**Hand-over after visit: powered hip exoskeleton for hikers**

The customer is a specialist maker of walking gear for the mountains, selling through dealers. They want a battery-powered hip exoskeleton. It is worn round the waist and helps move both thighs, for hikers whose legs give out on long climbs and descents. They plan 2,000 a year.

What they need:

- **Help:** up to 64 N on each thigh just above the knee, forward or back, and 20 N steadily.
- **Freedom:** the leg lifts 110 degrees forward, 30 back, 60 out and 30 in, at hip speeds up to 400 degrees a second. With the power off, the wearer must still be able to walk home in it.
- **Fit:** dealers will stock one size, for hips 320 to 370 mm wide and thighs 460 to 580 mm round.
- **Room:** no thicker than 65 mm beside the hip joint, padding included, so that the arms swing past. A rucksack rides above it, so hard parts at the small of the back stay within a band 70 mm high.
- **Carrying:** under 3.2 kg ready to wear. It folds by hand to go into a bag.
- **Weather:** rain and dust, IP54.
- **Power:** 14.4 V nominal, which the dealers' test benches are set up for. The battery stays under the 100 Wh limit for cabin luggage and should help for four hours' walking.
- **Safety:** one press stops the help, even if the software has hung.
- **Service:** dealers fit it to the wearer, and change worn soft parts or a damaged leg piece with hand tools.

They build small mechanical and electronic goods in metal and plastics. They can't lay up carbon fibre or cast magnesium.

---

## What 64 N at the knee asks of the hip

I put the cuff 338 mm below the hip axis, in front of the thigh. The push then acts on an arm of 327 mm, so the hip needs 64 x 0.327 = 20.9 N m at peak and 20 x 0.327 = 6.5 N m steadily. The waist frame sits 73.5 mm above the axis and must hold 64 x (0.327 + 0.0735) = 25.6 N m.

## Where things go

| Choice | Taken | Also weighed | Why it loses |
|---|---|---|---|
| Motors | one at each hip | on the back, with pull cables | a 30 mm radius pulley needs 21 / 0.03 = 700 N of cable pull, and two cables a leg |
| Reduction | 16 to 1 | 64 to 1 | free speed falls to 190 degrees a second |
| | | 4 to 1 | needs 88 A instead of 22 |
| Waist frame | hinged chain | one rigid hoop | doesn't fold |
| Cells | four | eight | 144 Wh, over the cabin limit |
| Battery | on the belt's right wing | at the back | the pack is 85 mm high, the band 70 |

## A drive that the leg can turn

The motor has an outer rotor 70 mm across and gives 0.068 N m per ampere. Two planetary stages of 4 to 1 nest inside the motor.

- **Peak:** 0.068 x 22 x 16 x 0.9 = 21.5 N m, against 20.9.
- **Steady:** 7.8 N m at 8 A, against 6.5.
- **Speed:** 14.4 / 0.068 / 16 = 13.2 rad/s, or 758 degrees a second unloaded.
- **Without power:** there is no brake. The 55 g rotor ring at 33 mm radius, times 16 squared, adds only 0.015 kg m2 at the hip.

Both stages share a ring of 54 teeth, module 0.6. At 21 N m each second-stage planet pin carries 21 / 0.0108 / 3 = 648 N, and each tooth contact half of that.

The cuff lies 80 mm inboard of the two 35 x 44 x 5 output bearings. Their centres are only 5 mm apart, so 64 x 80 / 5 = 1,020 N falls on each, against a static rating of about 1.6 kN for this size. With the leg 60 degrees out the cuff is about 265 mm outboard of them, and with it 30 in about 220 mm inboard, so a full push would put 3.4 or 2.8 kN on each, beyond that rating. A wider pair would thicken the drum.

Two steel pins in the housing stop the arm at 130 degrees forward and 45 back. The rotor's angle is read on the driver board. Two Hall sensors read a ring magnet in the arm; they stand two rotor pole pairs apart, so that the rotor's stray field drops out of their difference.

## From the hip's side to the front of the thigh

The lever hangs on a free fore-and-aft hinge, which lets the leg swing 90 degrees out and 60 in. It still passes the hip's torque: with the cuff's inboard offset that makes 18 N m here, and over bushes 18.2 mm apart about 990 N on each, or 40 MPa against a rated 250.

The lever twists a quarter turn on its way down, so it bends flatwise below. At 200 mm below the hip it is 22 x 5 mm with round edges and sees about 105 MPa at 64 N. That asks for forged 7075. The cuff swivels and rocks 15 degrees each way. Two straps and a rear pad pull the thigh forward.

## A frame that folds but doesn't twist away

Each side is a chain of hip bracket, two links and a slider on upright 5 mm pins. Upright hinges fold 60 degrees inward each, yet can't give way to a torque about the hip's crosswise axis. That torque loads the rails of a fork, whose middles are 32 mm apart, with 25.6 / 0.032 = 800 N, or 16 MPa in the rails' pin holes.

Cast in A380 with cored rails, the links would reach an estimated 132 MPa against a yield of about 160, and a link that breaks in mid-stride can throw the wearer. So they are milled from 7075, and their rails are solid. The pins are 0.004 to 0.012 over 5 mm. Pressed into eyes reamed to 4.98, they leave a lasting hoop stress of about 260 to 350 MPa, and in rain and sweat the usual T6 temper can crack across the plate's thickness from about 50. The links therefore have the overaged temper T73, which bears nearly 300 that way and yields at about 390. The tightest pins still pass that, so the eyes must be reamed to 5.00, which leaves 350 x 0.012 / 0.032 = 131 MPa at most.

The sliders run on a box beam 30 x 10 x 1.5 mm. Twist gives 25,600 / (2 x 28.5 x 8.5 x 1.5) = 35 MPa in the plain tube and several times that round its holes, so it is 6061-T6. Each side moves 50 mm in steps of 12.5, and 31 mm of overlap remains when it is fully out. A snap button with square flanks locks it, so no pull can cam it out.

A plate closes each slider's channel to a box. Six dowels take the shear. Their holes are reamed through both pieces together, since separate jigs wouldn't hold six close fits.

## Power, wires and the stop

Four 21700 cells give 14.4 V and 72 Wh. The main board sits in the rear housing, with a fuse for each drive. The power key opens the main switch through a latch that doesn't need the processor, and a watchdog does the same. That watchdog takes 0.2 s, too long for the hip stops: unloaded, the arm crosses its spare 15 degrees backward in 15 / 758 = 0.02 s. Each driver therefore has a watchdog of its own, which cuts the motor's current 5 ms after the driver's processor hangs, within 758 x 0.005 = 4 degrees.

One 5 mm cable runs to each drive and enters the fixed drum through a gland, so no cable crosses the hip joint. Cable loops under the frame pay out when it is widened.

## What the main pieces are made of

| Pieces | Material | Process, and what it asks |
|---|---|---|
| Brackets, sliders, drive housings | A380 | die-cast with draft; bores and seats machined |
| Links | 7075-T73 | sawn from plate, milled all round, reamed |
| Levers, output arms | 7075 | forged, then milled at hinge and hub |
| Beam | 6061 | sawn box tube, milled all round for 0.1 of play |
| Slider plates | 7075 | laser-cut, reamed with their sliders |
| Stator carrier, rotor bell, outer cover | 6061 | turned |
| Output hub | 7075 | turned, drilled |
| Planets, suns | 16MnCr5 | turned, hobbed, case-hardened |
| Planet pins | 16MnCr5 | headed, case-hardened, ground |
| Ring gear, first carrier | 42CrMo4 | turned, broached |
| Rear housing, battery case, inner covers | PC-ABS, V0 grade for the battery | moulded |
| Cuff shell and rail; swivel | PA6-GF30; acetal | moulded; the swivel runs dry |
| Belt, pads, straps | fabric, foam, PET | cut flat, formed or sewn |

Motors, bearings, bushes, cells with their protection module, buckles, connectors and screws are bought.

## Putting it together and taking it apart

1. Fit buttons and stop pins to the beam, close the sliders round it, and add the rear base and links.
2. Build each reducer in its stator carrier, screw that into the housing, then add rotor, leads, cover, driver and arm.
3. Screw each drive to its bracket and pin it to the chain.
4. Hang the levers with their cuffs.
5. Plug the cables into the main board and close the rear cover on its gasket.
6. Screw on the belt and push the battery into its pouch.

A lever comes off by a clip, a set screw and its pin. Thigh pads unthread at the buckles, and the belt comes off with its straps by eight screws.

## Check against the brief

| Target | Verdict |
|---|---|
| 64 N peak | missed beyond about 30 degrees out or 8 in, and almost at once inward with the frame at its widest, where the output bearings are overloaded; otherwise to be tested, 66 N calculated at 90% efficiency |
| 20 N steady | to be tested for heat in the sealed drum; 24 N calculated |
| 110 / 30 / 60 / 30 degrees | met forward and back: 130 / 45; the hinge allows 90 / 60 out and in, but the cuff slides along the thigh: missed out, where it ends on the knee, and to be tested in |
| 400 degrees a second | met unloaded: 758; the push left at 400 must be worked out from the winding's resistance |
| Walking without power | to be tested; no brake, low ratio |
| Hips 320 to 370 mm | met: 300 to 400 between the drives, 280 to 380 inside the belt |
| Thighs 460 to 580 mm | met: about 410 to 650 |
| 65 mm beside the hip | met: about 57 with the belt's padding, and about 64 once the bearing pair is wider |
| 70 mm band at the back | met: about 58 with belt and keys; soft cable loops hang lower |
| Under 3.2 kg | to be weighed: an estimated 2.85 kg before cables, which leaves 0.35 kg for them, thicker drums and longer levers |
| Folds by hand | met: three hinges a side |
| IP54 | to be tested |
| 14.4 V, under 100 Wh | met: 72 Wh |
| Four hours | to be tested; allows 18 W on average |
| Stop without software | to be tested |
| Dealer service | met for levers, belt and thigh pads; missed for the cuff's liner, which is glued, and its strap loops, which are sewn on, so both change only with the shell; hook-and-loop tape must hold the liner instead, and the loops must be made to open |

Weak spots, of which I accept only the first and the last three:

- The pieces add up to an estimated 2.85 kg before cables, over my own budget of 2.74 kg, and thicker drums and longer levers will add to that.
- A full push overloads the output bearings once the leg is more than about 30 degrees out or 8 in, and nothing measures that angle. With the frame at its widest the cuff hangs some 120 mm inboard of them, which is already close to their limit. Their centres must go 12 mm apart: with the leg then 30 in and the cuff kept in its place on the thigh, the inner one carries 64 x (120 + 3.5 + 169 + 6) / 12 = 1,592 N, as the pair's middle moves 3.5 mm out, in a drum 7 mm thicker, or about 64 beside the hip. That uses up a rating I know roughly, with 1 mm left to widen the pair further, so the bearing's exact rating must be checked first, and a heavier bearing taken if it falls short.
- The side hinge lies about 87 mm outside the wearer's own hip joint and 59 mm below it, so the cuff slides some 60 mm down the thigh at 60 degrees out, and as far up it at 30 in. Its swivel, 36 mm long, must instead travel 60 mm each way in a longer rail, and turn further than now. That takes a lever down to 338 + 60 + 18 = 416 mm below the hip axis, whose end must be tried against the knee.
- The output arm sees an estimated 242 MPa at peak with the leg 45 degrees out. The bushes pressed into its ears also leave about 100 MPa of lasting hoop stress, out in the wet, where T6 can crack from about 50. So it must have T73 like the links, whose yield of about 390 still carries a single peak. Repeated, 242 is well over the 150 or so that 7075 bears for millions of strides, so the arm must be thickened, or the number of such pushes worked out and shown to be small enough.
- The links' kind of pin also sits in A380, in the sliders' eyes and as hip stops in the drive housings. In holes of 4.98 the press stretches that metal past its yield of about 160 MPa, and an eye may crack; in holes of 5.00 it stays below. The smallest pins are then only 0.004 tight, so all must be set with retaining compound. The sliders' 3 mm dowels, 0.012 to 0.018 tight in walls 6 mm wide, overstretch it too, and need holes of 3.00 and the same compound.
- The hip stops have no buffers; each driver must brake ahead of them, by its own encoder. If its processor hangs, its watchdog cuts the current, but the moving leg still takes a blow, which has to be worked out and tested before release. Rubber would find only some 4 x 8 mm of room beside the pins, where full torque would crush it with 21 / 0.0345 / 32 = 19 MPa.
- A slider and its plate are a numbered pair, also as a spare.
- The thrust plate's laser-cut holes have only 0.05 mm of room round their pins, so some plates will be sorted out.
- The driver sits under a bonded cap, and a drive's cable parts only at the main board. Neither is a quick job for a dealer.

Open points, not yet in the model that follows; all six hold up its release:

- a wider bearing pair
- a cuff that travels on its lever
- press holes of 5.00 for the frame pins and stop pins, and of 3.00 for the sliders' dowels
- output arms in T73, proof against fatigue
- hip stops shown to bear the leg's blow
- a cuff liner and strap loops that come off their shell

design.py (build123d, millimetres) builds the pieces and their assembly, and ends with product, the parts list, where each made piece names the folder of its shop programs. Part 1 of 4:

FILE: design.py
"""C Pro: a powered hip exoskeleton. The wearer faces -x, and his left is -y."""

from functools import cache
from math import acos, asin, copysign, cos, degrees, pi, radians, sin, tan

from build123d import *

# Screws in metal are set with medium threadlocker, and those that pass a sealed wall with sealant under their heads

# ---------------------------------------------------------------- skeleton
HIP_Z, HIP_Y = 375, 150             # the hip axis, and the drives' inner faces
HINGE_DROP, HINGE_OUT = 59, 21      # side hinge: below the hip axis, outboard of the drive's inner face
CUFF_X, CUFF_Y, CUFF_DROP, CUFF_LEAN = -79, 84, 338, 6.5
FRAME_UP, FRAME_H = 73.5, 42        # middle of the waist frame above the hip axis, and its height
FLEX, EXTEND = 130, 45              # hip range
ABDUCT, ADDUCT = 90, 60             # side hinge range
CUFF_TILT, FOLD = 15, 60            # cuff swivel each way, and a frame hinge inward
WIDEN, WIDEN_STEP = 50, 12.5        # width slide, each side: 300 to 400 between the drives
DRAFT = 1.5
PRESS, SLIP = -0.02, 0.03           # reamed holes for pins
SEAT, JOURNAL = -0.01, 0.006        # bores (N7) and shafts (k5) for bearings

# ---------------------------------------------------------------- hip drive
# A drive's own frame: x to the rear (left drive), y up, z outboard from its inner face.
DRUM_R, FLOOR_Z, FLOOR_TOP, SEAM_Z, REGISTER_Z, REGISTER_D = 42, 6.5, 9.6, 24, 20.5, 80.4
NECK_Z, NECK_THREAD, TONGUE_D = 22, 11, 8
NECK_FOOT = [(-24, 25), (20.5, 25), (20.5, 56.5, 6), (-3, 61, 50), (-27, 56.5, 6)]
NECK_FACE = [(-19.5, 25), (19.5, 25), (19.5, 56, 6), (0, 60.5, 40), (-19.5, 56, 6)]
NECK_SCREWS = [(-15, 46.5), (-1, 54.5), (13, 46.5)]      # the middle one has the tongue
NECK_CORES = [(-1, 45.8, 17, 5.4, 12), (-13, 53.6, 13, 4.4, 12), (10.5, 53.4, 11, 4.2, 12), (-20, 41, 4.6, 6.5, 7)]
COVER_SCREW_R, COVER_SCREW_Z, COVER_THREAD, COVER_SCREWS = 37.7, 9, 5.4, (40, 140, 220, 320)
# The hip cable enters behind the neck, on a chord of the drum, so that its cores run on under the rotor without a sharp bend
INLET_HEADING, INLET_ASIDE, INLET_FACE, INLET_Z, INLET_L, INLET_BOSS = 18, 30.5, 37.5, 14, 19, (14, 13, 14.5)
GLAND, GLAND_AF, GLAND_L = (8, 1, 6), 11, 15             # the cable gland's thread, pitch and length; M8 x 1 to EN 60423
STOP_R, STOP_D, STOP_Z, STOP_TOP, COVER_HEAD_D = 34.5, 5, 3, 15, 5.2
POLE_PAIRS, SENSOR_ANGLE, SENSOR_R, SENSOR_Z, SENSOR_WELL_Z = 14, 270, 32, 10, 8.4
SENSOR_SPREAD = 360 / POLE_PAIRS                         # the rotor's stray field is alike at both Hall sensors, and drops out of their difference
SENSOR_BOARD, SENSOR_SCREW_R, SENSOR_SCREW_SPREAD = (29.7, 38.7, 35, 0.8), 36.4, 31      # radii, half angle, thickness
SEAL_D, SEAL_LAND_D, SEAL_Z, SEAL_H = 42, 37.5, 6.8, 2.2
LEAD_IN, LEAD_IN_ANGLE, CHAMFER = 0.4, 30, 0.3           # where a seal or a pilot is pushed in; on the mouths of pressed pieces
OUT_BEARING, ROTOR_BEARING, TAIL_BEARING = (35, 44, 5), (15, 21, 4), (4, 9, 4)     # 6707, 6702, 684
OUT_BEARING_Z, ROTOR_BEARING_Z, TAIL_BEARING_Z, PRELOAD_GAP = 9, 35.9, 15.2, 0.6
FLANGE_D, FLANGE_TOP, FLANGE_SCREW_R = 58, 14.5, 26      # the stator carrier's foot
FLANGE_SEAT_D = FLANGE_D + 0.06
ENCODER_LEAD_R, ENCODER_LEAD_Z = 29.2, 13.6              # the encoder's lead lies on the foot's chamfer, under the stator
STATOR = (47, 62, 10)                                    # bore, outside, stack
STATOR_Z, ROTOR_D, ROTOR_IRON_D = 17.5, 70, 67
MODULE, SUN_TEETH, PLANET_TEETH, RING_TEETH, BACKLASH = 0.6, 18, 18, 54, 0.04
TOOTH_CASE, PIN_CASE = 0.2 * MODULE, 0.3                 # depth of the hardened case: the teeth keep a tough core out to their tips
STAGE = 1 + RING_TEETH / SUN_TEETH
PLANET_R = MODULE * (SUN_TEETH + PLANET_TEETH) / 2
RING_D, RING_Z, RING_TOP, KNURL_L, LID_TOP = 38, 20, 32.5, 5, 33.6
SLOW_Z, SLOW_W, FAST_Z, FAST_W = 20.2, 6, 28.9, 3.5      # planets of the second and of the first stage
CARRIER_Z, CARRIER_T, CARRIER_D, SPLINE_R = 26.3, 2.5, 29, 5.6
PLANET_PIN_D, PIN_HEAD_D, PLANET_BORE, SUN_BORE, SPINDLE_D = 4, 5, 5.5, 5.1, 5
THRUST_T, THRUST_PLATE, THRUST_RING = 0.3, (5.6, 31), (14, 37.8)                    # bore and outside
SUN_Z, BELL_Z, SHAFT_D, SHAFT_TOP, BELL_TOP, MAGNET = 29.1, 34, 5, 38, 41, (6, 2.5)
HUB_TOP, HUB_SCREW_R, HUB_SCREWS, HUB_DOWELS, PLANETS = 19.8, 11, range(30, 360, 60), (60, 180), (0, 120, 240)
WEB_Z, WEB_TOP, CAP_Z, CAP_R, CAP_TOP = 35.9, 38.4, 37.4, 29, 47.4
SEAM_BEVEL, CAP_FLARE = 0.5, 0.9                         # the bright line on the cover's rim; the cap's foot sweeps out into the cover
DRIVER_Z, DRIVER_T, DRIVER_R, DRIVER_SCREW_R, DRIVER_SCREWS = 43.4, 1, 25.5, 22.5, (85, 180, 275)
WIRE_SLOT = (27, 8, 38)                                  # in the cover's web: outer radius, width, half angle
NOTCH, NOTCH_TOP = (38.5, 10, 22), 33.3                  # in its rim, with a round top
GUIDE_ANGLE, GUIDE_Z, GUIDE_TOP, GUIDE_W = 90, 17.4, 41.2, 27.6
GUIDE_EAR_T, GUIDE_ARM_T, GUIDE_SCREW_R, GUIDE_SCREWS = 1.3, 2.8, 37.6, (-38, 38)
LEAD_D, GROOVE_W, SIGNAL_Y, LEAD_PIN_D, BARREL, LEAD_SOCKET_D = 1.7, 2, 11.6, 2, (2.4, 2.5), 2.6      # 16 AWG leads and their contacts
ARM_Z, ARM_TOP, ARM_R, TAB_W, ARM_DRAFT = 1.8, 6, 30, 21, 3
TAB_BLEND = 6                                            # from the disc into the tab's flanks; it runs out where the stop pins meet them
ARM_HEADING, ARM_SLANT_T, KNUCKLE_R, KNUCKLE_L, EAR_STOCK = 145, 8, 5.5, 27, 0.9      # the ears are forged fuller, and milled on both faces
LUG_W, LUG_R, LUG_HEEL, BRIDGE, HINGE_PIN_D, BUSH_D, BUSH_FLANGE = 13, 5.3, 6.8, 5.6, 5, 7, 1
HINGE_GRIP, HINGE_HEAD, CLIP = KNUCKLE_L + 0.4, (8, 1.8), (4, 9, 0.7)               # the head stands in front; DIN 6799 clip behind
PIN_WAIST, SET_SCREW, SET_SCREW_ANGLE = (4.4, 3.6), (3, 3), 195      # across and long; M3 x 3 in the lug's inboard side
FORK_GAP = LUG_W + 2 * BUSH_FLANGE + 0.2
RING_MAGNET, PILOT_R, PILOT_TOP = (50, 58, 1.5), TAIL_BEARING[1] / 2 - 0.03, TAIL_BEARING_Z - 0.05
DISH_SCREW_R, DISH_SCREWS, ARM_BORE, ARM_BORE_L, PILOT_RECESS = 21.5, (55, 125), 6, 2, 0.8

# Half sections (radius, height) of the turned pieces
TAIL_SHOULDER_Z, ROTOR_BEARING_TOP = TAIL_BEARING_Z + TAIL_BEARING[2], ROTOR_BEARING_Z + ROTOR_BEARING[2]
CARRIER_OUTSIDE = [(28.6, 9), (FLANGE_D / 2, 9.4), (FLANGE_D / 2, 13), (28, FLANGE_TOP), (24.3, FLANGE_TOP), (24.3, STATOR_Z), (STATOR[0] / 2 - 0.02, STATOR_Z),
                   (STATOR[0] / 2 - 0.02, 25.2), (21, 26), (21, 32.2), (19.8, LID_TOP)]
CARRIER_INSIDE = [(22.3, 9), ((OUT_BEARING[1] + SEAT) / 2, 9.3), ((OUT_BEARING[1] + SEAT) / 2, 19), (19.3, 19), (RING_D / 2, 19.6), (RING_D / 2, RING_TOP + THRUST_T),
                  (THRUST_RING[0] / 2, RING_TOP + THRUST_T), (THRUST_RING[0] / 2, LID_TOP)]
RING_OUTSIDE = [(RING_D / 2 + 0.045, RING_Z), (RING_D / 2 + 0.045, RING_Z + KNURL_L), (RING_D / 2 + 0.02, RING_Z + KNURL_L), (RING_D / 2 + 0.02, RING_TOP - 0.6), (RING_D / 2 - 0.6, RING_TOP)]
HUB_OUTSIDE = [(17.1, 9), ((OUT_BEARING[0] + JOURNAL) / 2, 9.4), ((OUT_BEARING[0] + JOURNAL) / 2, 19), (18.5, 19), (18.5, HUB_TOP)]
HUB_INSIDE = [(4.8, 9), ((TAIL_BEARING[1] + SEAT) / 2, 9.3), ((TAIL_BEARING[1] + SEAT) / 2, TAIL_SHOULDER_Z), (3.75, TAIL_SHOULDER_Z), (3.75, HUB_TOP)]
SLEEVE_R, BELL_BORE_R = (ROTOR_BEARING[0] + JOURNAL) / 2, SHAFT_D / 2 - 0.01
BELL_OUTSIDE = [(4.5, BELL_TOP), (4.5, ROTOR_BEARING_TOP), (SLEEVE_R - CHAMFER, ROTOR_BEARING_TOP), (SLEEVE_R, ROTOR_BEARING_TOP - CHAMFER), (SLEEVE_R, ROTOR_BEARING_Z),
                (8.3, ROTOR_BEARING_Z), (8.3, 35.2), (20.9, 35.2), (24.7, 32), (30, 31.4), (ROTOR_IRON_D / 2 - 0.02, 30), (ROTOR_IRON_D / 2 - 0.02, 28), (33.2, 27.7)]
BELL_INSIDE = [(31.8, 27.7), (31.2, 29.6), (30, 30.2), (24.2, 30.8), (20.4, BELL_Z), (BELL_BORE_R + CHAMFER, BELL_Z), (BELL_BORE_R, BELL_Z + CHAMFER)]
BELL_POCKET = [(BELL_BORE_R, BELL_TOP - MAGNET[1]), (MAGNET[0] / 2 + 0.05, BELL_TOP - MAGNET[1]), (MAGNET[0] / 2 + 0.05, BELL_TOP)]
SLIDING_SEAT_R = ROTOR_BEARING[1] / 2 + 0.01             # H7
COVER_OUTSIDE = [(11.6, 41.3), (12, 40.9), (12, WEB_TOP), (27.6, WEB_TOP), (27.6, CAP_Z), (32, CAP_Z, 6), (DRUM_R, 29.4, 3), (DRUM_R, SEAM_Z + SEAM_BEVEL)]
COVER_SPIGOT = [(39.8, REGISTER_Z), (REGISTER_D / 2 - 0.03, REGISTER_Z + 0.4), (REGISTER_D / 2 - 0.03, SEAM_Z), (DRUM_R - SEAM_BEVEL, SEAM_Z), COVER_OUTSIDE[-1]]
COVER_INSIDE = [(36, REGISTER_Z), (36, 32.3), (31.6, WEB_Z), (SLIDING_SEAT_R + CHAMFER, WEB_Z), (SLIDING_SEAT_R, WEB_Z + CHAMFER), (SLIDING_SEAT_R, ROTOR_BEARING_TOP + PRELOAD_GAP),
                (9, ROTOR_BEARING_TOP + PRELOAD_GAP), (9, 41.3)]
ORING_GROOVE = (39.4, 22, 1.3)                           # bottom radius, lower flank, width
SHAFT_TAIL_Z, TIP_R, TAIL_D = 15, MODULE * (SUN_TEETH + 2) / 2, TAIL_BEARING[0] - 0.01      # g6
SHAFT_OUTSIDE = [(1.7, SHAFT_TAIL_Z), (TAIL_D / 2, SHAFT_TAIL_Z + CHAMFER), (TAIL_D / 2, TAIL_SHOULDER_Z), (SPINDLE_D / 2, TAIL_SHOULDER_Z), (SPINDLE_D / 2, SUN_Z, 0.5),
                 (TIP_R, SUN_Z), (TIP_R, BELL_Z), (SHAFT_D / 2, BELL_Z, CHAMFER), (SHAFT_D / 2, SHAFT_TOP - CHAMFER), (SHAFT_D / 2 - CHAMFER, SHAFT_TOP)]
# The lead guide's shield, which follows the rotor at 0.5 and more, and the tops of its ribs
GUIDE_UNDER = [(35.65, GUIDE_Z), (35.5, 30.1, 3.4), (30, 32.3), (25.1, 32.8), (21.3, 36), (19.2, 36)]
GUIDE_FLOOR = [(36.5, GUIDE_Z), (36.35, 30.7, 4.25), (30.2, 33.15), (25.4, 33.65), (21.2, 37.2), (21.1, GUIDE_TOP)]
GUIDE_RIBS = [(37.95, GUIDE_Z), (37.8, 31.7, 5.7), (30.5, 34.6), (25.4, 35.2), (25.3, GUIDE_TOP), (19.3, GUIDE_TOP)]

# ---------------------------------------------------------------- lever
# Level sections: depth below the hip axis, x, distance from the middle plane, width, thickness, twist, depth of the bead
# Its head swells outboard to 8.8 under the lug, where the whole hip torque passes 13 of width
LEVER_T, LEVER_TIP, LEVER_SECTIONS, LEVER_PULL = 4.8, 370, 60, 45
LEVER_ROWS = [(56, 3, 171, 36, 5, 0, 0), (61, 4.5, 172.5, 35, 8.2, 0, 0), (67, 4.5, 172.8, 34, 8.8, 0, 0), (74, 0.5, 172.4, 36, 8, 0, 0), (80, -6.2, 171.9, 36, 6.9, 0, 0),
              (87, -14, 171.4, 35.5, 5.9, 0, 0), (97, -25.2, 170.5, 35.5, 5.3, 1.5, 2.6), (110, -40, 167.5, 34.5, 5.2, 10, 2.6), (125, -54.5, 162, 32, 5.2, 22, 2.4), (140, -67, 154, 28.5, 5.2, 35, 2),
              (155, -76.5, 143, 26, 5.2, 50, 1.5), (170, -83, 132, 24.5, 5.2, 62, 0.9), (185, -87, 121, 23, 5.2, 71, 0.3), (200, -89, 111, 22, 5, 77, 0),
              (220, -90.8, 100, 21, 5, 83, 0), (240, -91.2, 93, 20, 4.8, 88, 0),
              *[(depth, CUFF_X - LEVER_T / 2 + (depth - CUFF_DROP) * tan(radians(CUFF_LEAN)), y, 19, LEVER_T, 90, 0)
                for depth, y in ((258, 88), (275, 85), (295, CUFF_Y), (LEVER_TIP, CUFF_Y))]]
BEAD_ROWS, BEAD_END, BEAD_FLANK = (5, 6), 2.4, 36        # the bead's round upper end: the rows it lies between, its floor's radius, its flank
HEAD_Y, SHOULDER_R = -8, 3                               # top of the lever's head, below the hinge, and its blend into the neck
HEAD_FRONT = [(-24, HEAD_Y), (-LUG_W / 2, HEAD_Y, SHOULDER_R), (-LUG_W / 2, 10)]
HEAD_REAR = [(LUG_W / 2, 10), (LUG_W / 2, HEAD_Y, SHOULDER_R), (25, HEAD_Y, 6), (11, -24)]
HEEL_BLEND, HEEL_RUN, FLANK_RUN, NECK_RIB = 12, 5, 4, [(-5.5, -3), (-12, -4), (-20, -2)]      # the heel's slope into the head; the rib on the inner face, in (y, z)

# ---------------------------------------------------------------- waist frame
# A link's own frame: x along the chain toward the back, y up, z away from the wearer.
LINK_L, LINK_T, LINK_TURN, WINDOW_H, WINDOW_X, TONGUE_H, FRAME_PIN_D = 40, 9, 22, 22.2, 13.5, 21.9, 5
LINK_BELLY, BELLY_END = 4, 19                            # between its eyes a link swells toward the wearer, since the hip torque twists it
FORK_X, FORK_Z = 27, 10                                  # the bracket's pin, in the drive's frame
FINGER_X, FINGER_TOE, FINGER_THREAD, BRACKET_WINDOW_X = -30, 24, 3.8, -7
SWELL_R = 20                                             # the bracket's ramp blends into its outer face
FINGER_SCREWS = [(21, 79), (36, 73)]                     # along the finger, and height
BRACKET_HEEL, LINK_HEEL, SLIDER_HEEL = 3, 4, 6           # how far outside the pins the hinges' stop faces reach
BEAM = (30, 10, 1.5, 202)                                # box tube as milled: height, depth, wall, length
BEAM_Z, BEAM_SCREW_X, LOCK_Y, LOCK_HOLE_D, PLUG_D = -2, 11, 92, 10, 14
SLIDE_PIN, SLIDE_PIN_Y, SLIDE_PIN_UP = (3, 12), 96.5, 10                            # ends the slider's travel
SLIDER_END_Y, SLIDER_BACK, SLIDE_PLAY, CHANNEL_X, CHANNEL_R, PLATE_T = 20, 11.2, 0.05, 13, 3.2, 2.5
RIB_Y, PLATE_THREAD, PLATE_DOWEL, DOWEL_PRESS, DOWEL_SLIP = 18, 6.8, (3, 10), -0.01, 0.01      # the middle of the channel's two walls
PLATE_SCREWS, PLATE_DOWELS = ([(x, y) for x in row for y in (-RIB_Y, RIB_Y)] for row in ((26, 68, 91), (18.5, 43, 61)))
LATCH_LIFT, LATCH_FLANGE_D, DIMPLE = 3.5, 12.6, (12, 9, 1.5)                        # a finger's dimple: across, at its floor, deep
SPRING = dict(wire=0.7, outer=7, active_coils=3, free_length=10.2, fitted_length=8.2)      # 6 N at rest, 15 N pressed
PINS = [(FORK_X, HIP_Y + FORK_Z)]                        # the three upright pins: x, distance from the middle plane
for turns in (1, 2):
    PINS.append((PINS[-1][0] + LINK_L * cos(radians(turns * LINK_TURN)), PINS[-1][1] - LINK_L * sin(radians(turns * LINK_TURN))))
SLIDER_TURN, SLIDER_L, BEAM_X = 90 - 2 * LINK_TURN, PINS[2][1] - SLIDER_END_Y, PINS[2][0] + BEAM_Z
LATCH_X, SLIDE_PIN_X = PINS[2][1] - LOCK_Y, PINS[2][1] - SLIDE_PIN_Y

# ---------------------------------------------------------------- rear unit
# Its own frame: x across the back, y up, z rearward from the beam's front face.
REAR_W, REAR_H, REAR_R, REAR_WALL = 122, 44, 8, 2.2
SADDLE_Z, BASE_Z, BASE_TOP, RIM_Z, REAR_TOP = -3, 13.6, 15.6, 16.6, 42
REAR_SCREWS, POST_TOP, REAR_SCREW_Z = [(x, y) for x in (-55.7, 0, 55.7) for y in (-16.9, 16.9)], 18.6, 22.6      # from behind
BEAM_INSERT_HOLE, COVER_INSERT_HOLE = 4.84, 2.82         # mouths of the tapered holes for heat-set inserts M4 and M2, 5 and 3 over their knurls
BELT_SCREWS = [(x, y) for x in (-14.5, 14.5) for y in (-18.5, 18.5)]
KEY_X, KEY_Z, KEY_HOLE_D, KEY_BOARD, KEY_BOARD_Y = 46, 25, 10, (116.4, 12.9, 1.6), 11.6
OUTLETS, OUTLET_Z, GROMMET_D = (-42, 42, 22), 26, 10     # left drive, right drive, battery
HIP_CABLE_D, PACK_CABLE_D, PACK_LEAD_D, JACKET_END = 5, 6.5, 2.6, -18.5      # 2 x 16 AWG and a CAN pair; 2 x 12 AWG
SQUEEZE = 0.2                                            # of a rubber neck in its hole, all round, and of its groove on the wall
MAIN_BOARD, MAIN_Z, CONTACT = (100, 34, 1.6), 36.4, (3, 4.6, 9)      # a contact's tail, body and length
MAIN_SCREWS = [(x, y) for x in (-46, 46) for y in (-12.5, 12.5)]

# ---------------------------------------------------------------- belt and battery
# A course is a start, a heading and legs: a length, or (radius, angle to the left).
BELT_X, BELT_Y, BELT_LOW, BELT_WAIST, BELT_TOP = BEAM_X + SADDLE_Z, HIP_Y - 1.5, 9, 44, 99
SHELL_T, STIFFENER_T, FOAM_T, BINDING_T, BINDING_W = 1.5, 0.8, 6, 0.8, 4
WEBBING_W, WEBBING_T, WEBBING_UP, BAR_R = 38, 1.5, 72.5, 1.5
CORNER_R, STEP_TURN, STEP_L, WING_R, WING_TURN, WING_L, UNDER_FINGER = 68, 21, 16, 30, 36, 57, 45
BELT_BACK = BELT_Y - CORNER_R - STEP_L * sin(radians(STEP_TURN))
BELT_SIDE = BELT_X - CORNER_R - STEP_L * cos(radians(STEP_TURN)) - FINGER_X - (WING_R + WEBBING_T) * tan(radians(FINGER_TOE / 2))
BELT_LEGS = [BELT_BACK, (CORNER_R, 90 - STEP_TURN), STEP_L, (CORNER_R, STEP_TURN), BELT_SIDE, (WING_R, FINGER_TOE), UNDER_FINGER, (WING_R, WING_TURN), WING_L]
FINGER_LEG, BELT_CORNER, STEP_CORNER = 6, 10, 7
FINGER_LEAD = (WING_R + WEBBING_T) * tan(radians(FINGER_TOE / 2))                  # from the finger's root to the belt's straight under it
BUCKLE_AT, BUCKLE_L, FRONT_R, FRONT_REACH, TAPE_T = 7.5, 63, 20, 81, 0.7
ROLL_L, ROLL_FOLDS = 64, 4                               # 380 of spare webbing, for a girth of 810 to 1160
BATTERY, BATTERY_WALL, BATTERY_UP, BATTERY_AT = (91, 85, 24.8), 1.5, 54.5, 19      # 4S1P, 14.4 V, 5 Ah
WELD_LIP, WELD_PLAY, DIRECTOR = (0.55, 0.8), 0.04, 0.4   # the step joint's lip, wide and high; the 60 degree energy director's height
CELL, CELL_PITCH, CELL_Y, TAB_T, SADDLE_H = (21.6, 70.3), 21.8, -39.9, 0.3, 4
SLEEVE, SENSE_Z = (1, 2, 62), 4.55                       # bore, outside and length; it lies in the cusp between two cells, under the saddles
MODULE_Y, MODULE_TOP, MODULE_Z = 31.6, 40.7, 9.5         # the protection module's underside, top and flanks
TERMINAL_X, TERMINAL_Y, TERMINAL = 23.8, 36, (10, 7, 0.5)                           # on its flanks
END_TAB_W, END_TAB_FOOT, END_TAB_TOP = 8.6, 4.5, 38.5
STEP_X, STEP_Y, CHARGE_WINDOW = -30, 32.5, (20, 6)       # the stepped corner for the plug; the lid's window for USB-C and the vent
XT60, XT60_NOSE, XT60_Y, PLUG_TURN = (15.8, 8.2, 16), (14, 6.4, 7.5), 36.75, 40     # width, height and length of each half, and of the socket's nose
CABLE_LOOPS = (6, 24)                                    # along the belt's right side
CELL_X = [(k - 1.5) * CELL_PITCH for k in range(4)]
POUCH_T, POUCH_TOP, POUCH_D, FLAP_W, FLAP_DROP = 1, 78, BATTERY[2] + DIRECTOR, 38, 43

# ---------------------------------------------------------------- thigh cuff
# Its own frame: x rearward from the lever's back, y across, z up along the lever.
RAIL, RAIL_LOW, RAIL_WALL, RAIL_SCREWS = (18, 84, 7), -32, 2.2, (42, -24.5)
RAIL_SINK, KEY_WAY_D = 1, 3                              # the screws' heads under the rail's face; the hole for the lower one's key
STUD_D, STUD_Z, PEG_D, PEG_UP = 6.4, 4.6, 5.5, 14
ROCK_X, BARREL_R, SWIVEL_L, ROCK_PIN_D, ROCK_LUG_L = 10.7, 3.3, 36, 3, 4.4
CUFF_FACE, CUFF_T, CUFF_W, CUFF_H, CUFF_CORNER, CUFF_FLAT, CUFF_R, CUFF_TURN = 12.7, 2.8, 115, 77.5, 24, 8, 58, 42
STRAP_W, STRAP_T, STRAP_Z, STRAP_SLOT, STRAP_TOE = 30, 1.2, -4.5, (46.5, 51), 12
LOOP_FROM, LOOP_TO, LOOP_R, LOOP_LAP, CLIP_L, CLIP_HEADING = 6.4, 29, 1.6, 20, 18, 8
CHEEK_END, SWELL = 37, (8.3, 17, 27, 0.8)                # the lugs run out in cheeks; beside the swivel: from, to, half height, rise
LINER_T, LINER_H, LINER_TURN, LINER_CORNER = 4, 68, 35, 10
STRAP_L, TUCK_R, TUCK_TURN = 52, 40, 25                  # from the buckle to the pad, and on inside it
TAIL_L, TAIL_ROLL_L, TAIL_FOLDS = 34, 26, 3              # 135 of spare webbing on each strap, for a thigh of 410 to 650
PAD_X, PAD_R, PAD_END, PAD_H, PAD_DROP, PAD_CORNER = 28, 52, 6, 88, 326, 20

TAP_DRILL = {2: 1.6, 3: 2.5, 4: 3.3}
PITCH = {2: 0.4, 3: 0.5, 4: 0.7}
CLEARANCE = {2: 2.4, 3: 3.4, 4: 4.5}
SUNK_HEAD = {2: 4.48, 3: 6.72, 4: 8.96}                  # ISO 10642
DOWN = (180, 0, 0)


# ================================================================ sketch helpers
def polar(r, angle, centre=(0, 0)):
    return centre[0] + r * cos(radians(angle)), centre[1] + r * sin(radians(angle))


def rounded(points):
    """The corners of a polygon; one given as (x, y, radius) becomes the start, middle and end of its arc."""
    corners = []
    for k, (x, y, *radius) in enumerate(points):
        here = Vector(x, y)
        if not radius:
            corners.append([here])
            continue
        back, on = ((Vector(*points[n % len(points)][:2]) - here).normalized() for n in (k - 1, k + 1))
        half = acos(back.dot(on)) / 2
        reach, depth = radius[0] / tan(half), radius[0] / sin(half) - radius[0]
        corners.append([here + back * reach, here + (back + on).normalized() * depth, here + on * reach])
    return corners


def closed(runs):
    """The face inside a ring of points and three-point arcs."""
    edges = []
    for run, following in zip(runs, runs[1:] + runs[:1]):
        if len(run) == 3:
            edges.append(Edge.make_three_point_arc(*run))
        if (Vector(following[0]) - Vector(run[-1])).length > 1e-6:
            edges.append(Edge.make_line(run[-1], following[0]))
    face = Face(Wire(edges))
    return face if face.normal_at().Z > 0 else -face


def outline(points, z=0):
    return Pos(0, 0, z) * closed(rounded(points))


def oblong(x, y, w, h, r=0):
    return [(x + i * w / 2, y + j * h / 2, *([r] if r else [])) for i, j in ((-1, -1), (1, -1), (1, 1), (-1, 1))]


def arc(r, start, end, centre=(0, 0)):
    return [polar(r, angle, centre) for angle in (start, (start + end) / 2, end)]


def turned(profile):
    """The solid of a half section (radius, height) about z."""
    return Solid.revolve(Plane.XZ * outline(profile), 360, Axis.Z)


def peg(d, z0, z1, draft=0):
    """A round post that is d across at z0 and narrows toward z1."""
    return turned([(0, z0), (d / 2, z0), (d / 2 - abs(z1 - z0) * tan(radians(draft)), z1), (0, z1)])


def drafted(face, height, draft=DRAFT):
    """A level face drawn up or down by height; its sides lean in by draft."""
    face = face if height > 0 else -face
    return Solid.extrude_taper(face, (0, 0, height), draft) if draft else Solid.extrude(face, (0, 0, height))


def along_y(face, y0, y1):
    """A face drawn in (x, z), as a prism from y0 to y1."""
    return Solid.extrude(Pos(0, y0, 0) * (Plane.XZ * face), (0, y1 - y0, 0))


def along_x(face, x0, x1):
    """A face drawn in (y, z), as a prism from x0 to x1."""
    return Solid.extrude(Pos(x0, 0, 0) * (Plane.YZ * face), (x1 - x0, 0, 0))


def tap_hole(size, depth):
    """A blind tapped hole from z = 0 down, with the tap drill's run-on."""
    core, end = TAP_DRILL[size] / 2, -depth - 2 * PITCH[size]
    return turned([(0, 0), (size / 2, 0), (size / 2, -depth), (core, -depth), (core, end), (0, end)])


def sunk_hole(size, depth, under=0):
    """A clearance hole from z = 0 down for a countersunk screw whose head lies so far under the face."""
    head, shank = SUNK_HEAD[size] / 2, CLEARANCE[size] / 2
    return turned([(0, 0), (head + under, 0), (shank, shank - head - under), (shank, -depth), (0, -depth)])


def mouth(d, width=CHAMFER, angle=45):
    """The chamfer on a hole that runs from z = 0 down; the angle is taken from the axis."""
    depth = width / tan(radians(angle))
    return turned([(0, 0), (d / 2 + width, 0), (d / 2, -depth), (0, -depth)])


def cut(tool, *places):
    with Locations(*(places or [(0, 0, 0)])):
        add(tool, mode=Mode.SUBTRACT)


def ring_of(r, angles, z=0, turn=(0, 0, 0)):
    return [Location((*polar(r, angle), z), turn) for angle in angles]


def involute(teeth, root, tip, thinning):
    """The outline of a 20 degree spur gear with a tooth on +x; thinning is taken off each tooth at the pitch circle."""
    base = MODULE * teeth / 2 * cos(radians(20))
    inv = lambda r: tan(acos(base / max(r, base))) - acos(base / max(r, base))
    half = lambda r: degrees((pi / 2 - thinning / MODULE) / teeth + inv(MODULE * teeth / 2) - inv(r))
    foot = max(root, base)
    flank, runs = [foot, (foot + tip) / 2, tip], []
    for k in range(teeth):
        at = 360 * k / teeth
        runs += [[polar(root, at - half(root))], [polar(r, at - half(r)) for r in flank],
                 [polar(r, at + half(r)) for r in reversed(flank)], [polar(root, at + half(root))]]
    return closed(runs)


def spur(teeth):
    return involute(teeth, MODULE * (teeth / 2 - 1.25), MODULE * (teeth / 2 + 1), BACKLASH)


def ring_teeth():
    """The ring gear's hole; its teeth are shortened by 0.1 to clear the planets' roots."""
    return Rot(0, 0, 180 / RING_TEETH) * involute(RING_TEETH, MODULE * (RING_TEETH / 2 - 1) + 0.1, MODULE * (RING_TEETH / 2 + 1.25), -BACKLASH)


def spline_hole():
    """The first carrier's hole: tight on the second sun's flanks, free at its tips and roots."""
    return involute(SUN_TEETH, 4.9, SPLINE_R + 0.1, BACKLASH + 0.03)


def stations(course, side=0):
    """Point and heading at the start and after each leg, on the line that runs side to the left of a course."""
    point, heading, legs = course
    found = [(polar(side, heading + 90, point), heading)]
    for leg in legs:
        if isinstance(leg, tuple):
            toward = 90 if leg[1] > 0 else -90
            point, heading = polar(leg[0], heading + leg[1] - toward, polar(leg[0], heading + toward, point)), heading + leg[1]
        else:
            point = polar(leg, heading, point)
        found.append((polar(side, heading + 90, point), heading))
    return found


def band(course, right, left):
    """The face between two lines that run beside a course."""
    point, heading, legs = course
    sides = []
    for side in (right, left):
        ends, runs = stations(course, side), []
        for k, leg in enumerate(legs):
            if isinstance(leg, tuple):
                runs.append([ends[k][0], stations((point, heading, [*legs[:k], (leg[0], leg[1] / 2)]), side)[-1][0], ends[k + 1][0]])
            else:
                runs += [[ends[k][0]], [ends[k + 1][0]]]
        sides.append(runs)
    return closed(sides[0] + [run[::-1] for run in reversed(sides[1])])


def both_ways(x, legs):
    """The whole course whose half starts on the x axis, heading along +y."""
    (end_x, end_y), heading = stations(((x, 0), 90, legs))[-1]
    return (end_x, -end_y), 180 - heading, [*legs[:0:-1], 2 * legs[0], *legs[1:]]


def on_course(course, leg, distance, up):
    """A frame on a straight leg: x along it, y up, z to its right."""
    point, heading = stations(course)[leg]
    return Plane((*polar(distance, heading, point), up), x_dir=(*polar(1, heading), 0), z_dir=(*polar(1, heading - 90), 0)).location


def through_edges(part, thickness):
    """The edges that run straight through a band."""
    return [e for e in part.edges().filter_by(GeomType.LINE) if abs(e.length - thickness) < 1e-4 and abs(e.tangent_at().Z) < 1e-6]


EYE_TURN = 35


def eye(bar, thickness, tail):
    """The legs with which webbing goes round a bar and comes back onto itself."""
    over, back = EYE_TURN, 2 * thickness
    return [(bar, 180 + over), (bar * (1 + cos(radians(over))) - back * (1 - cos(radians(over))) - 0.1) / sin(radians(over)), (back, -over), tail]


def flat_roll(thickness, length, folds):
    """The legs with which spare webbing is rolled flat, from the outer turn in."""
    return [leg for k in range(folds, 0, -1) for leg in ((2 * thickness + (k - 1) * (thickness + 0.1) / 2, -180), length)]


# ================================================================ hip drive
def stop_angles():
    """Where the two pins stand that the arm's flanks meet."""
    beside = degrees(asin((TAB_W / 2 - (STOP_Z + 0.4 - ARM_Z) * tan(radians(ARM_DRAFT)) + STOP_D / 2) / STOP_R))
    return 270 - FLEX - beside, 270 + EXTEND + beside


def neck_cores():
    pockets = [drafted(outline(oblong(x, y, w, h, 1.9), FLOOR_Z), deep, 3) for x, y, w, h, deep in NECK_CORES]
    return pockets + [Pos(x, y) * peg(2.9, FLOOR_Z, FLOOR_Z + 7, 2) for x, y in NECK_SCREWS]


def inlet_core():
    """A side core hollows the gland's boss, and leaves stock for the tap drill."""
    return Rot(0, 0, INLET_HEADING) * Location((INLET_FACE, INLET_ASIDE, INLET_Z - 0.2), (0, 90, 0)) * peg(GLAND[0] + 0.5, 25, 4 - INLET_L, 2.5)


@cache
def housing_casting():
    """The left drive's housing as it leaves the die, with stock on its rim and bores."""
    def wall_lug(angle, reach, half, top):
        return Rot(0, 0, angle) * drafted(outline([(41.5, -half - 1.5), (41.5, half + 1.5), (reach, half, half - 0.4), (reach, -half, half - 0.4)], FLOOR_TOP), top - FLOOR_TOP)

    rim, (long, wide, high) = SEAM_Z + 0.5, INLET_BOSS
    with BuildPart() as room:
        add(peg(78.8, FLOOR_TOP, rim, -2))
        for angle in COVER_SCREWS:
            cut(wall_lug(angle, 35.3, 2.6, REGISTER_Z + 0.4))
        for angle in stop_angles():
            cut(wall_lug(angle, 30, 4.6, STOP_TOP))
        for angle in GUIDE_SCREWS:
            cut(wall_lug(GUIDE_ANGLE + angle, 35.3, 2.6, GUIDE_Z))
        for way in (-1, 1):
            cut(wall_lug(SENSOR_ANGLE + way * SENSOR_SCREW_SPREAD, 34.4, 2.2, SENSOR_Z))
            add(Rot(0, 0, SENSOR_ANGLE + way * SENSOR_SPREAD) * drafted(outline(oblong(SENSOR_R, 0, 4.2, 4.6, 0.8), FLOOR_TOP), SENSOR_WELL_Z - FLOOR_TOP, 3))
    with BuildPart() as housing:
        loft([outline(NECK_FOOT, FLOOR_Z), outline(NECK_FACE, NECK_Z)], ruled=True)
        fillet(housing.edges().group_by(Axis.Z)[-1].filter_by(lambda e: e.center().Y > 26), 2.5)
        add(peg(2 * DRUM_R + 0.6, FLOOR_Z, rim, DRAFT))
        add(Rot(0, 0, INLET_HEADING) * drafted(outline(oblong(INLET_FACE - long / 2, INLET_ASIDE, long, wide, 1), FLOOR_Z), high))
        cut(room.part)
        cut(peg(SEAL_D - 1.2, FLOOR_Z, FLOOR_TOP, -4))
        cut([*neck_cores(), inlet_core()])
    return housing.part


@cache
def make_drive_housing_left():
    with BuildPart() as housing:
        add(housing_casting())
        cut(peg(90, SEAM_Z, SEAM_Z + 1))
        cut(peg(REGISTER_D, REGISTER_Z, SEAM_Z))
        cut(mouth(REGISTER_D, LEAD_IN, LEAD_IN_ANGLE), (0, 0, SEAM_Z))
        cut(peg(FLANGE_SEAT_D, OUT_BEARING_Z, FLOOR_TOP))
        cut(peg(SEAL_D, FLOOR_Z, FLOOR_TOP))
        cut(mouth(SEAL_D), Location((0, 0, FLOOR_Z), DOWN))
        cut(sunk_hole(3, 4, 0.1), *ring_of(FLANGE_SCREW_R, range(0, 360, 60), FLOOR_Z, DOWN))
        cut(peg(CLEARANCE[2], FLOOR_Z, SEAM_Z), *ring_of(COVER_SCREW_R, COVER_SCREWS))
        cut(peg(COVER_HEAD_D, FLOOR_Z, COVER_SCREW_Z), *ring_of(COVER_SCREW_R, COVER_SCREWS))
        cut(peg(STOP_D + PRESS, FLOOR_Z, STOP_TOP), *ring_of(STOP_R, stop_angles()))
        cut(peg(2, FLOOR_Z, SENSOR_Z), *ring_of(SENSOR_SCREW_R, (SENSOR_ANGLE - SENSOR_SCREW_SPREAD, SENSOR_ANGLE + SENSOR_SCREW_SPREAD)))
        cut(tap_hole(2, COVER_THREAD), *ring_of(GUIDE_SCREW_R, [GUIDE_ANGLE + angle for angle in GUIDE_SCREWS], GUIDE_Z))
        cut(tap_hole(4, NECK_THREAD), *[Location((x, y, FLOOR_Z), DOWN) for x, y in NECK_SCREWS])
        cut(peg(TONGUE_D, FLOOR_Z, FLOOR_Z + 2), NECK_SCREWS[1])
        cut([peg(GLAND[0], -GLAND[2] - 1.5 * GLAND[1], 2), peg(GLAND[0] - GLAND[1], -INLET_L, 0)], drum_inlet())
    return housing.part


def drum_inlet():
    """The face of the gland's boss; z points out."""
    along = INLET_FACE - (INLET_Z - FLOOR_Z) * tan(radians(DRAFT))
    return Rot(0, 0, INLET_HEADING) * Location((along, INLET_ASIDE, INLET_Z), (0, 90 - DRAFT, 0))


def mirrored(piece):
    with BuildPart() as other:
        add(piece)
        mirror(about=Plane.YZ, mode=Mode.REPLACE)
    return other.part


def make_drive_housing_right():
    return mirrored(make_drive_housing_left())


def make_stator_carrier():
    """Holds the output bearings and the ring gear inside, and the stator outside"""
    with BuildPart() as carrier:
        revolve(Plane.XZ * outline(CARRIER_OUTSIDE + CARRIER_INSIDE[::-1]), Axis.Z)
        cut(peg(3, OUT_BEARING_Z, FLANGE_TOP), *ring_of(FLANGE_SCREW_R, range(0, 360, 60)))
    return carrier.part


def make_ring_gear():
    """One ring for both stages. Its ground end centres it, and its knurled end cuts itself 0.15 into the carrier, which holds the torque hot or cold."""
    with BuildPart() as ring:
        revolve(Plane.XZ * outline([(0, RING_Z), *RING_OUTSIDE, (0, RING_TOP)]), Axis.Z)
        extrude(Pos(0, 0, RING_Z) * ring_teeth(), RING_TOP - RING_Z, mode=Mode.SUBTRACT)
    return ring.part


def planet(width):
    with BuildPart() as wheel:
        extrude(spur(PLANET_TEETH), width)
        cut(peg(PLANET_BORE, 0, width))
        cut(mouth(PLANET_BORE), (0, 0, width))
    return wheel.part


def make_first_planet():
    return planet(FAST_W)


def make_second_planet():
    return planet(SLOW_W)


SECOND_SUN_L = CARRIER_Z + CARRIER_T - SLOW_Z
SECOND_SUN_OUTSIDE = [(TIP_R, 0), (TIP_R, CARRIER_Z - SLOW_Z), (SPLINE_R, CARRIER_Z - SLOW_Z), (SPLINE_R, SECOND_SUN_L - 0.8), (SPLINE_R - 0.8, SECOND_SUN_L)]


def make_second_sun():
    """Its upper end is the spline for the first carrier, which stops on the full teeth"""
    with BuildPart() as sun:
        extrude(spur(SUN_TEETH), SECOND_SUN_L)
        revolve(Plane.XZ * outline([*SECOND_SUN_OUTSIDE[2:], (TIP_R + 1, SECOND_SUN_L), (TIP_R + 1, CARRIER_Z - SLOW_Z)]), Axis.Z, mode=Mode.SUBTRACT)
        cut(peg(SUN_BORE, 0, SECOND_SUN_L))
        cut(mouth(SUN_BORE), (0, 0, SECOND_SUN_L))
    return sun.part


def planet_pin_outline(length, stock=0):
    """Its countersunk head lies 0.1 under z = 0 of its carrier, and stops the press."""
    r, head = PLANET_PIN_D / 2 + stock, PIN_HEAD_D / 2
    return [(0, 0.1), (head, 0.1), (r, 0.1 + head - r), (r, length - CHAMFER), (r - CHAMFER, length), (0, length)]


FIRST_PIN_L, SECOND_PIN_L, PIN_SINK = FAST_Z + FAST_W - 0.2 - CARRIER_Z, SLOW_Z + SLOW_W - 0.2 - OUT_BEARING_Z, PIN_HEAD_D + 0.2


def make_first_planet_pin():
    with BuildPart() as pin:
        revolve(Plane.XZ * outline(planet_pin_outline(FIRST_PIN_L)), Axis.Z)
    return pin.part


def make_second_planet_pin():
    """The output arm shuts its head in"""
    with BuildPart() as pin:
        revolve(Plane.XZ * outline(planet_pin_outline(SECOND_PIN_L)), Axis.Z)
    return pin.part


def make_first_carrier():
    with BuildPart() as carrier:
        add(peg(CARRIER_D, 0, CARRIER_T))
        extrude(spline_hole(), CARRIER_T, mode=Mode.SUBTRACT)
        cut(peg(PLANET_PIN_D + PRESS, 0, CARRIER_T), *ring_of(PLANET_R, PLANETS))
        cut(mouth(PLANET_PIN_D - 1, (PIN_SINK - PLANET_PIN_D + 1) / 2), *ring_of(PLANET_R, PLANETS, 0, DOWN))
    return carrier.part


THRUST_HOLES = [(0, 0, THRUST_PLATE[0]), *((*polar(PLANET_R, angle), PLANET_PIN_D + 0.1) for angle in PLANETS)]


def make_thrust_plate():
    """Hard strip between the output hub and the second stage's gears"""
    with BuildPart() as plate:
        add(peg(THRUST_PLATE[1], 0, THRUST_T))
        for x, y, d in THRUST_HOLES:
            cut(peg(d, 0, THRUST_T), (x, y))
    return plate.part


def make_thrust_ring():
    """Hard strip between the first planets and the stator carrier's lid; the ring gear clamps it"""
    with BuildPart() as ring:
        add(peg(THRUST_RING[1], 0, THRUST_T))
        cut(peg(THRUST_RING[0], 0, THRUST_T))
    return ring.part


def make_rotor_shaft():
    """The first sun is cut on it. Its tail passes through the second sun and slides into the tail bearing, up to a shoulder"""
    with BuildPart() as gaps:
        add(peg(2 * TIP_R + 2, SUN_Z, BELL_Z))
        extrude(Pos(0, 0, SUN_Z) * spur(SUN_TEETH), BELL_Z - SUN_Z, mode=Mode.SUBTRACT)
    with BuildPart() as shaft:
        revolve(Plane.XZ * outline([(0, SHAFT_TAIL_Z), *SHAFT_OUTSIDE, (0, SHAFT_TOP)]), Axis.Z)
        cut(gaps.part)
    return shaft.part


def make_rotor_bell():
    """Pressed against the sun's end with retaining compound, which holds three times the peak torque.
    Its aluminium nose keeps the encoder's magnet off the shaft's end and 4.5 from the bearing, so that about 50 mT reach the sensor"""
    with BuildPart() as bell:
        revolve(Plane.XZ * outline(BELL_OUTSIDE + BELL_INSIDE + BELL_POCKET), Axis.Z)
    return bell.part


def make_output_hub():
    """The second stage's planet carrier"""
    with BuildPart() as hub:
        revolve(Plane.XZ * outline(HUB_OUTSIDE + HUB_INSIDE[::-1]), Axis.Z)
        cut(peg(PLANET_PIN_D + PRESS, OUT_BEARING_Z, HUB_TOP), *ring_of(PLANET_R, PLANETS))
        cut(mouth(PLANET_PIN_D - 1, (PIN_SINK - PLANET_PIN_D + 1) / 2), *ring_of(PLANET_R, PLANETS, OUT_BEARING_Z, DOWN))
        cut(peg(3, OUT_BEARING_Z, HUB_TOP), *ring_of(HUB_SCREW_R, HUB_SCREWS))
        cut(peg(3 + PRESS, OUT_BEARING_Z, HUB_TOP), *ring_of(HUB_SCREW_R, HUB_DOWELS))
        cut(mouth(3 + PRESS), *ring_of(HUB_SCREW_R, HUB_DOWELS, OUT_BEARING_Z, DOWN))
    return hub.part

def make_outer_cover():
    """The silver cover; it slides over the rotor's bearing and carries the driver. Its way for the lead guide lies on +x."""
    bottom, flank, width = ORING_GROOVE
    with BuildPart() as cover:
        revolve(Plane.XZ * outline(COVER_OUTSIDE + COVER_SPIGOT[-2::-1] + COVER_INSIDE), Axis.Z)
        revolve(Plane.XZ * outline([(bottom, flank), (41, flank), (41, flank + width), (bottom, flank + width)]), Axis.Z, mode=Mode.SUBTRACT)
        cut(tap_hole(2, COVER_THREAD), *ring_of(COVER_SCREW_R, [angle - GUIDE_ANGLE for angle in COVER_SCREWS], REGISTER_Z, DOWN))
        cut(peg(2, WEB_Z - 1, WEB_TOP), *ring_of(DRIVER_SCREW_R, DRIVER_SCREWS))
        extrude(Pos(0, 0, WEB_Z - 1) * wire_notch(*WIRE_SLOT), 4, mode=Mode.SUBTRACT)
        with BuildPart(mode=Mode.SUBTRACT) as notch:
            extrude(Pos(0, 0, REGISTER_Z) * wire_notch(*NOTCH), NOTCH_TOP - REGISTER_Z)
            fillet(notch.edges().group_by(Axis.Z)[-1], NOTCH[1] / 2 - 0.02)
    return cover.part


DRIVER_PADS = {"VBAT": (21.6, -8.2), "U": (22.4, -4), "V": (22.6, 0), "W": (22.4, 4), "GND": (21.6, 8.2)}      # a pattern that mates one way only


def guide_ears():
    """They bridge the cable's inlet, and are thin only under their screws' heads, which stay below the cover's rim."""
    inner, outer = GUIDE_UNDER[0][0] + 0.05, 39.5
    with BuildPart() as ears:
        for half, thickness in ((GUIDE_SCREWS[1] + 4.5, GUIDE_EAR_T), (GUIDE_SCREWS[1] - 4, GUIDE_ARM_T)):
            extrude(Pos(0, 0, GUIDE_Z) * closed([arc(outer, -half, half), arc(inner, half, -half)]), thickness)
        extrude(outline(oblong(outer, 0, 20, GUIDE_W - 1), GUIDE_Z), GUIDE_ARM_T, mode=Mode.SUBTRACT)
    return ears.part


def make_lead_guide():
    """A shield between the rotor and the leads. They are clipped into its grooves and end in pins that stand in its head,
    so the cover goes on over it without threading, and the driver board plugs on"""
    half, head = GUIDE_W / 2, SIGNAL_Y - GROOVE_W / 2 - 0.1
    with BuildPart() as grooves:
        with Locations(*[(0, y) for y in (-SIGNAL_Y, SIGNAL_Y, *(y for _, y in DRIVER_PADS.values()))]):
            add(drafted(outline(oblong(28, 0, 26, GROOVE_W - 0.4), GUIDE_Z), GUIDE_TOP - GUIDE_Z, -0.55))
        add(turned([*GUIDE_FLOOR, (42, GUIDE_TOP), (42, GUIDE_Z)]), mode=Mode.INTERSECT)
    with BuildPart() as guide:
        revolve(Plane.XZ * outline(GUIDE_RIBS + GUIDE_UNDER[::-1]), Axis.Z)
        add(drafted(outline([(12, -head), (24, -head), (24, -half), (42, -half), (42, half), (24, half), (24, head), (12, head)], GUIDE_Z), 25, 0.55), mode=Mode.INTERSECT)
        add(guide_ears())
        cut(grooves.part)
        cut(peg(BARREL[0], GUIDE_TOP - BARREL[1], GUIDE_TOP), *DRIVER_PADS.values())
        cut(peg(2.2, GUIDE_Z, GUIDE_Z + GUIDE_EAR_T), *ring_of(GUIDE_SCREW_R, GUIDE_SCREWS))
    return guide.part


def wire_notch(r, cutter, half):
    """The trace of a round cutter that runs inside radius r."""
    path = r - cutter / 2
    return closed([arc(r, -half, half), arc(cutter / 2, half, half + 180, polar(path, half)),
                   arc(r - cutter, half, -half), arc(cutter / 2, 180 - half, 360 - half, polar(path, -half))])


def make_lip_seal():
    """It is pressed in until its back rests on the output bearing's outer ring. Its lip lies 0.2 tight on the arm's land and leans toward the weather"""
    lip, rim = SEAL_LAND_D / 2 - 0.2, SEAL_D / 2 + 0.15
    with BuildPart() as seal:
        revolve(Plane.XZ * outline([(rim, 0), (rim, SEAL_H - LEAD_IN), (rim - CHAMFER, SEAL_H), (lip + 0.8, SEAL_H), (lip, 0.5), (lip, 0), (lip + 0.7, 0), (lip + 1.3, 1.1), (rim - 1.1, 1.1), (rim - 1, 0)]), Axis.Z)
    return seal.part


def make_drive_cap():
    """Bonded with a bead of silicone, which seals it and is cut to change the driver."""
    wall = 1.3
    with BuildPart() as cap:
        revolve(Plane.XZ * outline([(CAP_R + CAP_FLARE, CAP_Z), (CAP_R + CAP_FLARE, CAP_Z + 0.2), (CAP_R - 0.15, CAP_Z + 1.3, 3.5), (CAP_R - 1.2, CAP_TOP, 3.5), (0, CAP_TOP), (0, CAP_TOP - wall),
                                    (CAP_R - 1.05 - wall, CAP_TOP - wall, 2.2), (CAP_R - wall, CAP_Z)]), Axis.Z)
    return cap.part


def dish_notch():
    """The gap in the inner cover's rim through which the arm's tab leaves."""
    return drafted(outline(oblong(0, -40, TAB_W + 0.8, 20), ARM_Z), 5, -3)


def make_inner_cover():
    """The black dish on the output arm."""
    with BuildPart() as dish:
        revolve(Plane.XZ * outline([(0, 0), (40.4, 0, 5.5), (41.2, ARM_TOP), (39.4, ARM_TOP), (38.8, ARM_Z, 3.6), (0, ARM_Z)]), Axis.Z)
        add(turned([(1.8, ARM_Z), (ARM_BORE / 2 - 0.1, ARM_Z), (ARM_BORE / 2 - 0.2, ARM_Z + 1.5), (1.85, ARM_Z + 1.5)]))
        cut(dish_notch())
        cut(sunk_hole(2, ARM_Z), *ring_of(DISH_SCREW_R, DISH_SCREWS, 0, DOWN))
    return dish.part


def knuckle(r, angle):
    """(y, z) of a point round the side hinge; the angle runs from outboard to up."""
    return -HINGE_DROP + r * sin(radians(angle)), HINGE_OUT + r * cos(radians(angle))


def arm_slant(side, z):
    """Where the upper (1) or lower (-1) face of the arm's slant reaches height z."""
    y0, z0 = knuckle(side * ARM_SLANT_T / 2, ARM_HEADING - 90)
    return y0 + (z - z0) * tan(radians(ARM_HEADING)), z


def arm_underside(start):
    """The arm's inboard face, from y = start round to the knuckle's lowest line; the dies part on it."""
    joins = ARM_HEADING + degrees(asin(ARM_SLANT_T / 2 / KNUCKLE_R))
    return [*rounded([(start, ARM_Z), (*arm_slant(-1, ARM_Z), 12), knuckle(KNUCKLE_R, joins)])[:2], [knuckle(KNUCKLE_R, angle) for angle in (joins, 225, 270)]]


@cache
def arm_forging():
    """With stock on the disc and the hub."""
    crown = knuckle(KNUCKLE_R, 82)
    upper = rounded([crown, (*arm_slant(1, 18.3), 2), (*arm_slant(1, ARM_TOP), 3), (ARM_R + 2, ARM_TOP)])[1:]
    side_view = closed([*arm_underside(ARM_R + 2), [knuckle(KNUCKLE_R, angle) for angle in (270, 0, 82)], *upper])
    ear = KNUCKLE_L / 2 + EAR_STOCK + (HINGE_OUT - ARM_Z) * tan(radians(ARM_DRAFT))
    leaves = degrees(acos((TAB_W / 2 + TAB_BLEND) / (ARM_R + TAB_BLEND)))
    blend = arc(TAB_BLEND, 180, 180 - leaves, polar(ARM_R + TAB_BLEND, -leaves))
    flank = [blend[0], (TAB_W / 2, -44, 12), (ear, -55, 6), (ear, -68)]
    top_view = closed([*rounded([(-x, *rest) for x, *rest in flank] + flank[::-1])[1:-1], blend, arc(ARM_R, -leaves, 180 + leaves), [(-x, y) for x, y in blend[::-1]]])
    with BuildPart() as arm:
        add(drafted(Pos(0, 0, ARM_Z) * top_view, 26, ARM_DRAFT))
        add(along_x(side_view, -40, 40), mode=Mode.INTERSECT)
        add(turned([(0, ARM_TOP - 1), (29.2, ARM_TOP - 1), (29, ARM_TOP + 1), (20, ARM_TOP + 1, 2), (19.6, OUT_BEARING_Z + 1), (6, OUT_BEARING_Z + 1, 2),
                    (5.2, PILOT_TOP + 1), (0, PILOT_TOP + 1)]))
    return arm.part


def make_output_arm():
    """Its pilot centres it in the hub and backs the tail bearing's outer ring"""
    lead_in = lambda r, top, width: [(r - width, top), (r, top - width / tan(radians(LEAD_IN_ANGLE)))]
    with BuildPart() as arm:
        add(arm_forging())
        cut(turned([(0, PILOT_TOP), *lead_in(PILOT_R, PILOT_TOP, CHAMFER), (PILOT_R, OUT_BEARING_Z), *lead_in(SEAL_LAND_D / 2, OUT_BEARING_Z, LEAD_IN), (SEAL_LAND_D / 2, ARM_TOP),
                    (32, ARM_TOP), (32, 17), (0, 17)]))
        cut(peg(ARM_BORE, PILOT_TOP - PILOT_RECESS, PILOT_TOP))
        cut(turned(oblong((RING_MAGNET[0] + RING_MAGNET[1]) / 4, ARM_TOP, (RING_MAGNET[1] - RING_MAGNET[0]) / 2, 2 * RING_MAGNET[2])))
        cut(peg(ARM_BORE, ARM_Z, ARM_Z + ARM_BORE_L))
        cut(sunk_hole(3, 8, 0.1), *ring_of(HUB_SCREW_R, HUB_SCREWS, ARM_Z, DOWN))
        cut(peg(3 + SLIP, ARM_Z, OUT_BEARING_Z), *ring_of(HUB_SCREW_R, HUB_DOWELS))
        cut(peg(2, ARM_Z, ARM_TOP), *ring_of(DISH_SCREW_R, DISH_SCREWS))
        cut([Solid.make_box(FORK_GAP, 20, 15, Plane((x, -10, 0))) for x in (-KNUCKLE_L / 2 - FORK_GAP, -FORK_GAP / 2, KNUCKLE_L / 2)], fork_floor())
        cut(peg(BUSH_D, -20, 20), Location((0, -HINGE_DROP, HINGE_OUT), (0, 90, 0)))
    return arm.part


def fork_floor():
    """The floor of the arm's fork, which stops the lever's lug; z points out of the fork."""
    return Location((0, *knuckle(BRIDGE, ARM_HEADING)), (180 - ARM_HEADING, 0, 0))


# ================================================================ lever
def lever_rows():
    """Rows at even steps, on curves that pass through the given ones and never overshoot them."""
    rows = LEVER_ROWS
    rates = [[(v - u) / (b[0] - a[0]) for u, v in zip(a, b)] for a, b in zip(rows, rows[1:])]
    slopes = [rates[0], *([2 * p * q / (p + q) if p * q > 0 else 0 for p, q in zip(a, b)] for a, b in zip(rates, rates[1:])), rates[-1]]
    for i in range(LEVER_SECTIONS):
        depth = rows[0][0] + i * (rows[-1][0] - rows[0][0]) / (LEVER_SECTIONS - 1)
        k = max(n for n in range(len(rows) - 1) if rows[n][0] <= depth)
        h = rows[k + 1][0] - rows[k][0]
        t = (depth - rows[k][0]) / h
        yield [(1 + 2 * t) * (1 - t) ** 2 * a + t * (1 - t) ** 2 * h * p + t * t * (3 - 2 * t) * b + t * t * (t - 1) * h * q
               for a, b, p, q in zip(rows[k], rows[k + 1], slopes[k], slopes[k + 1])]
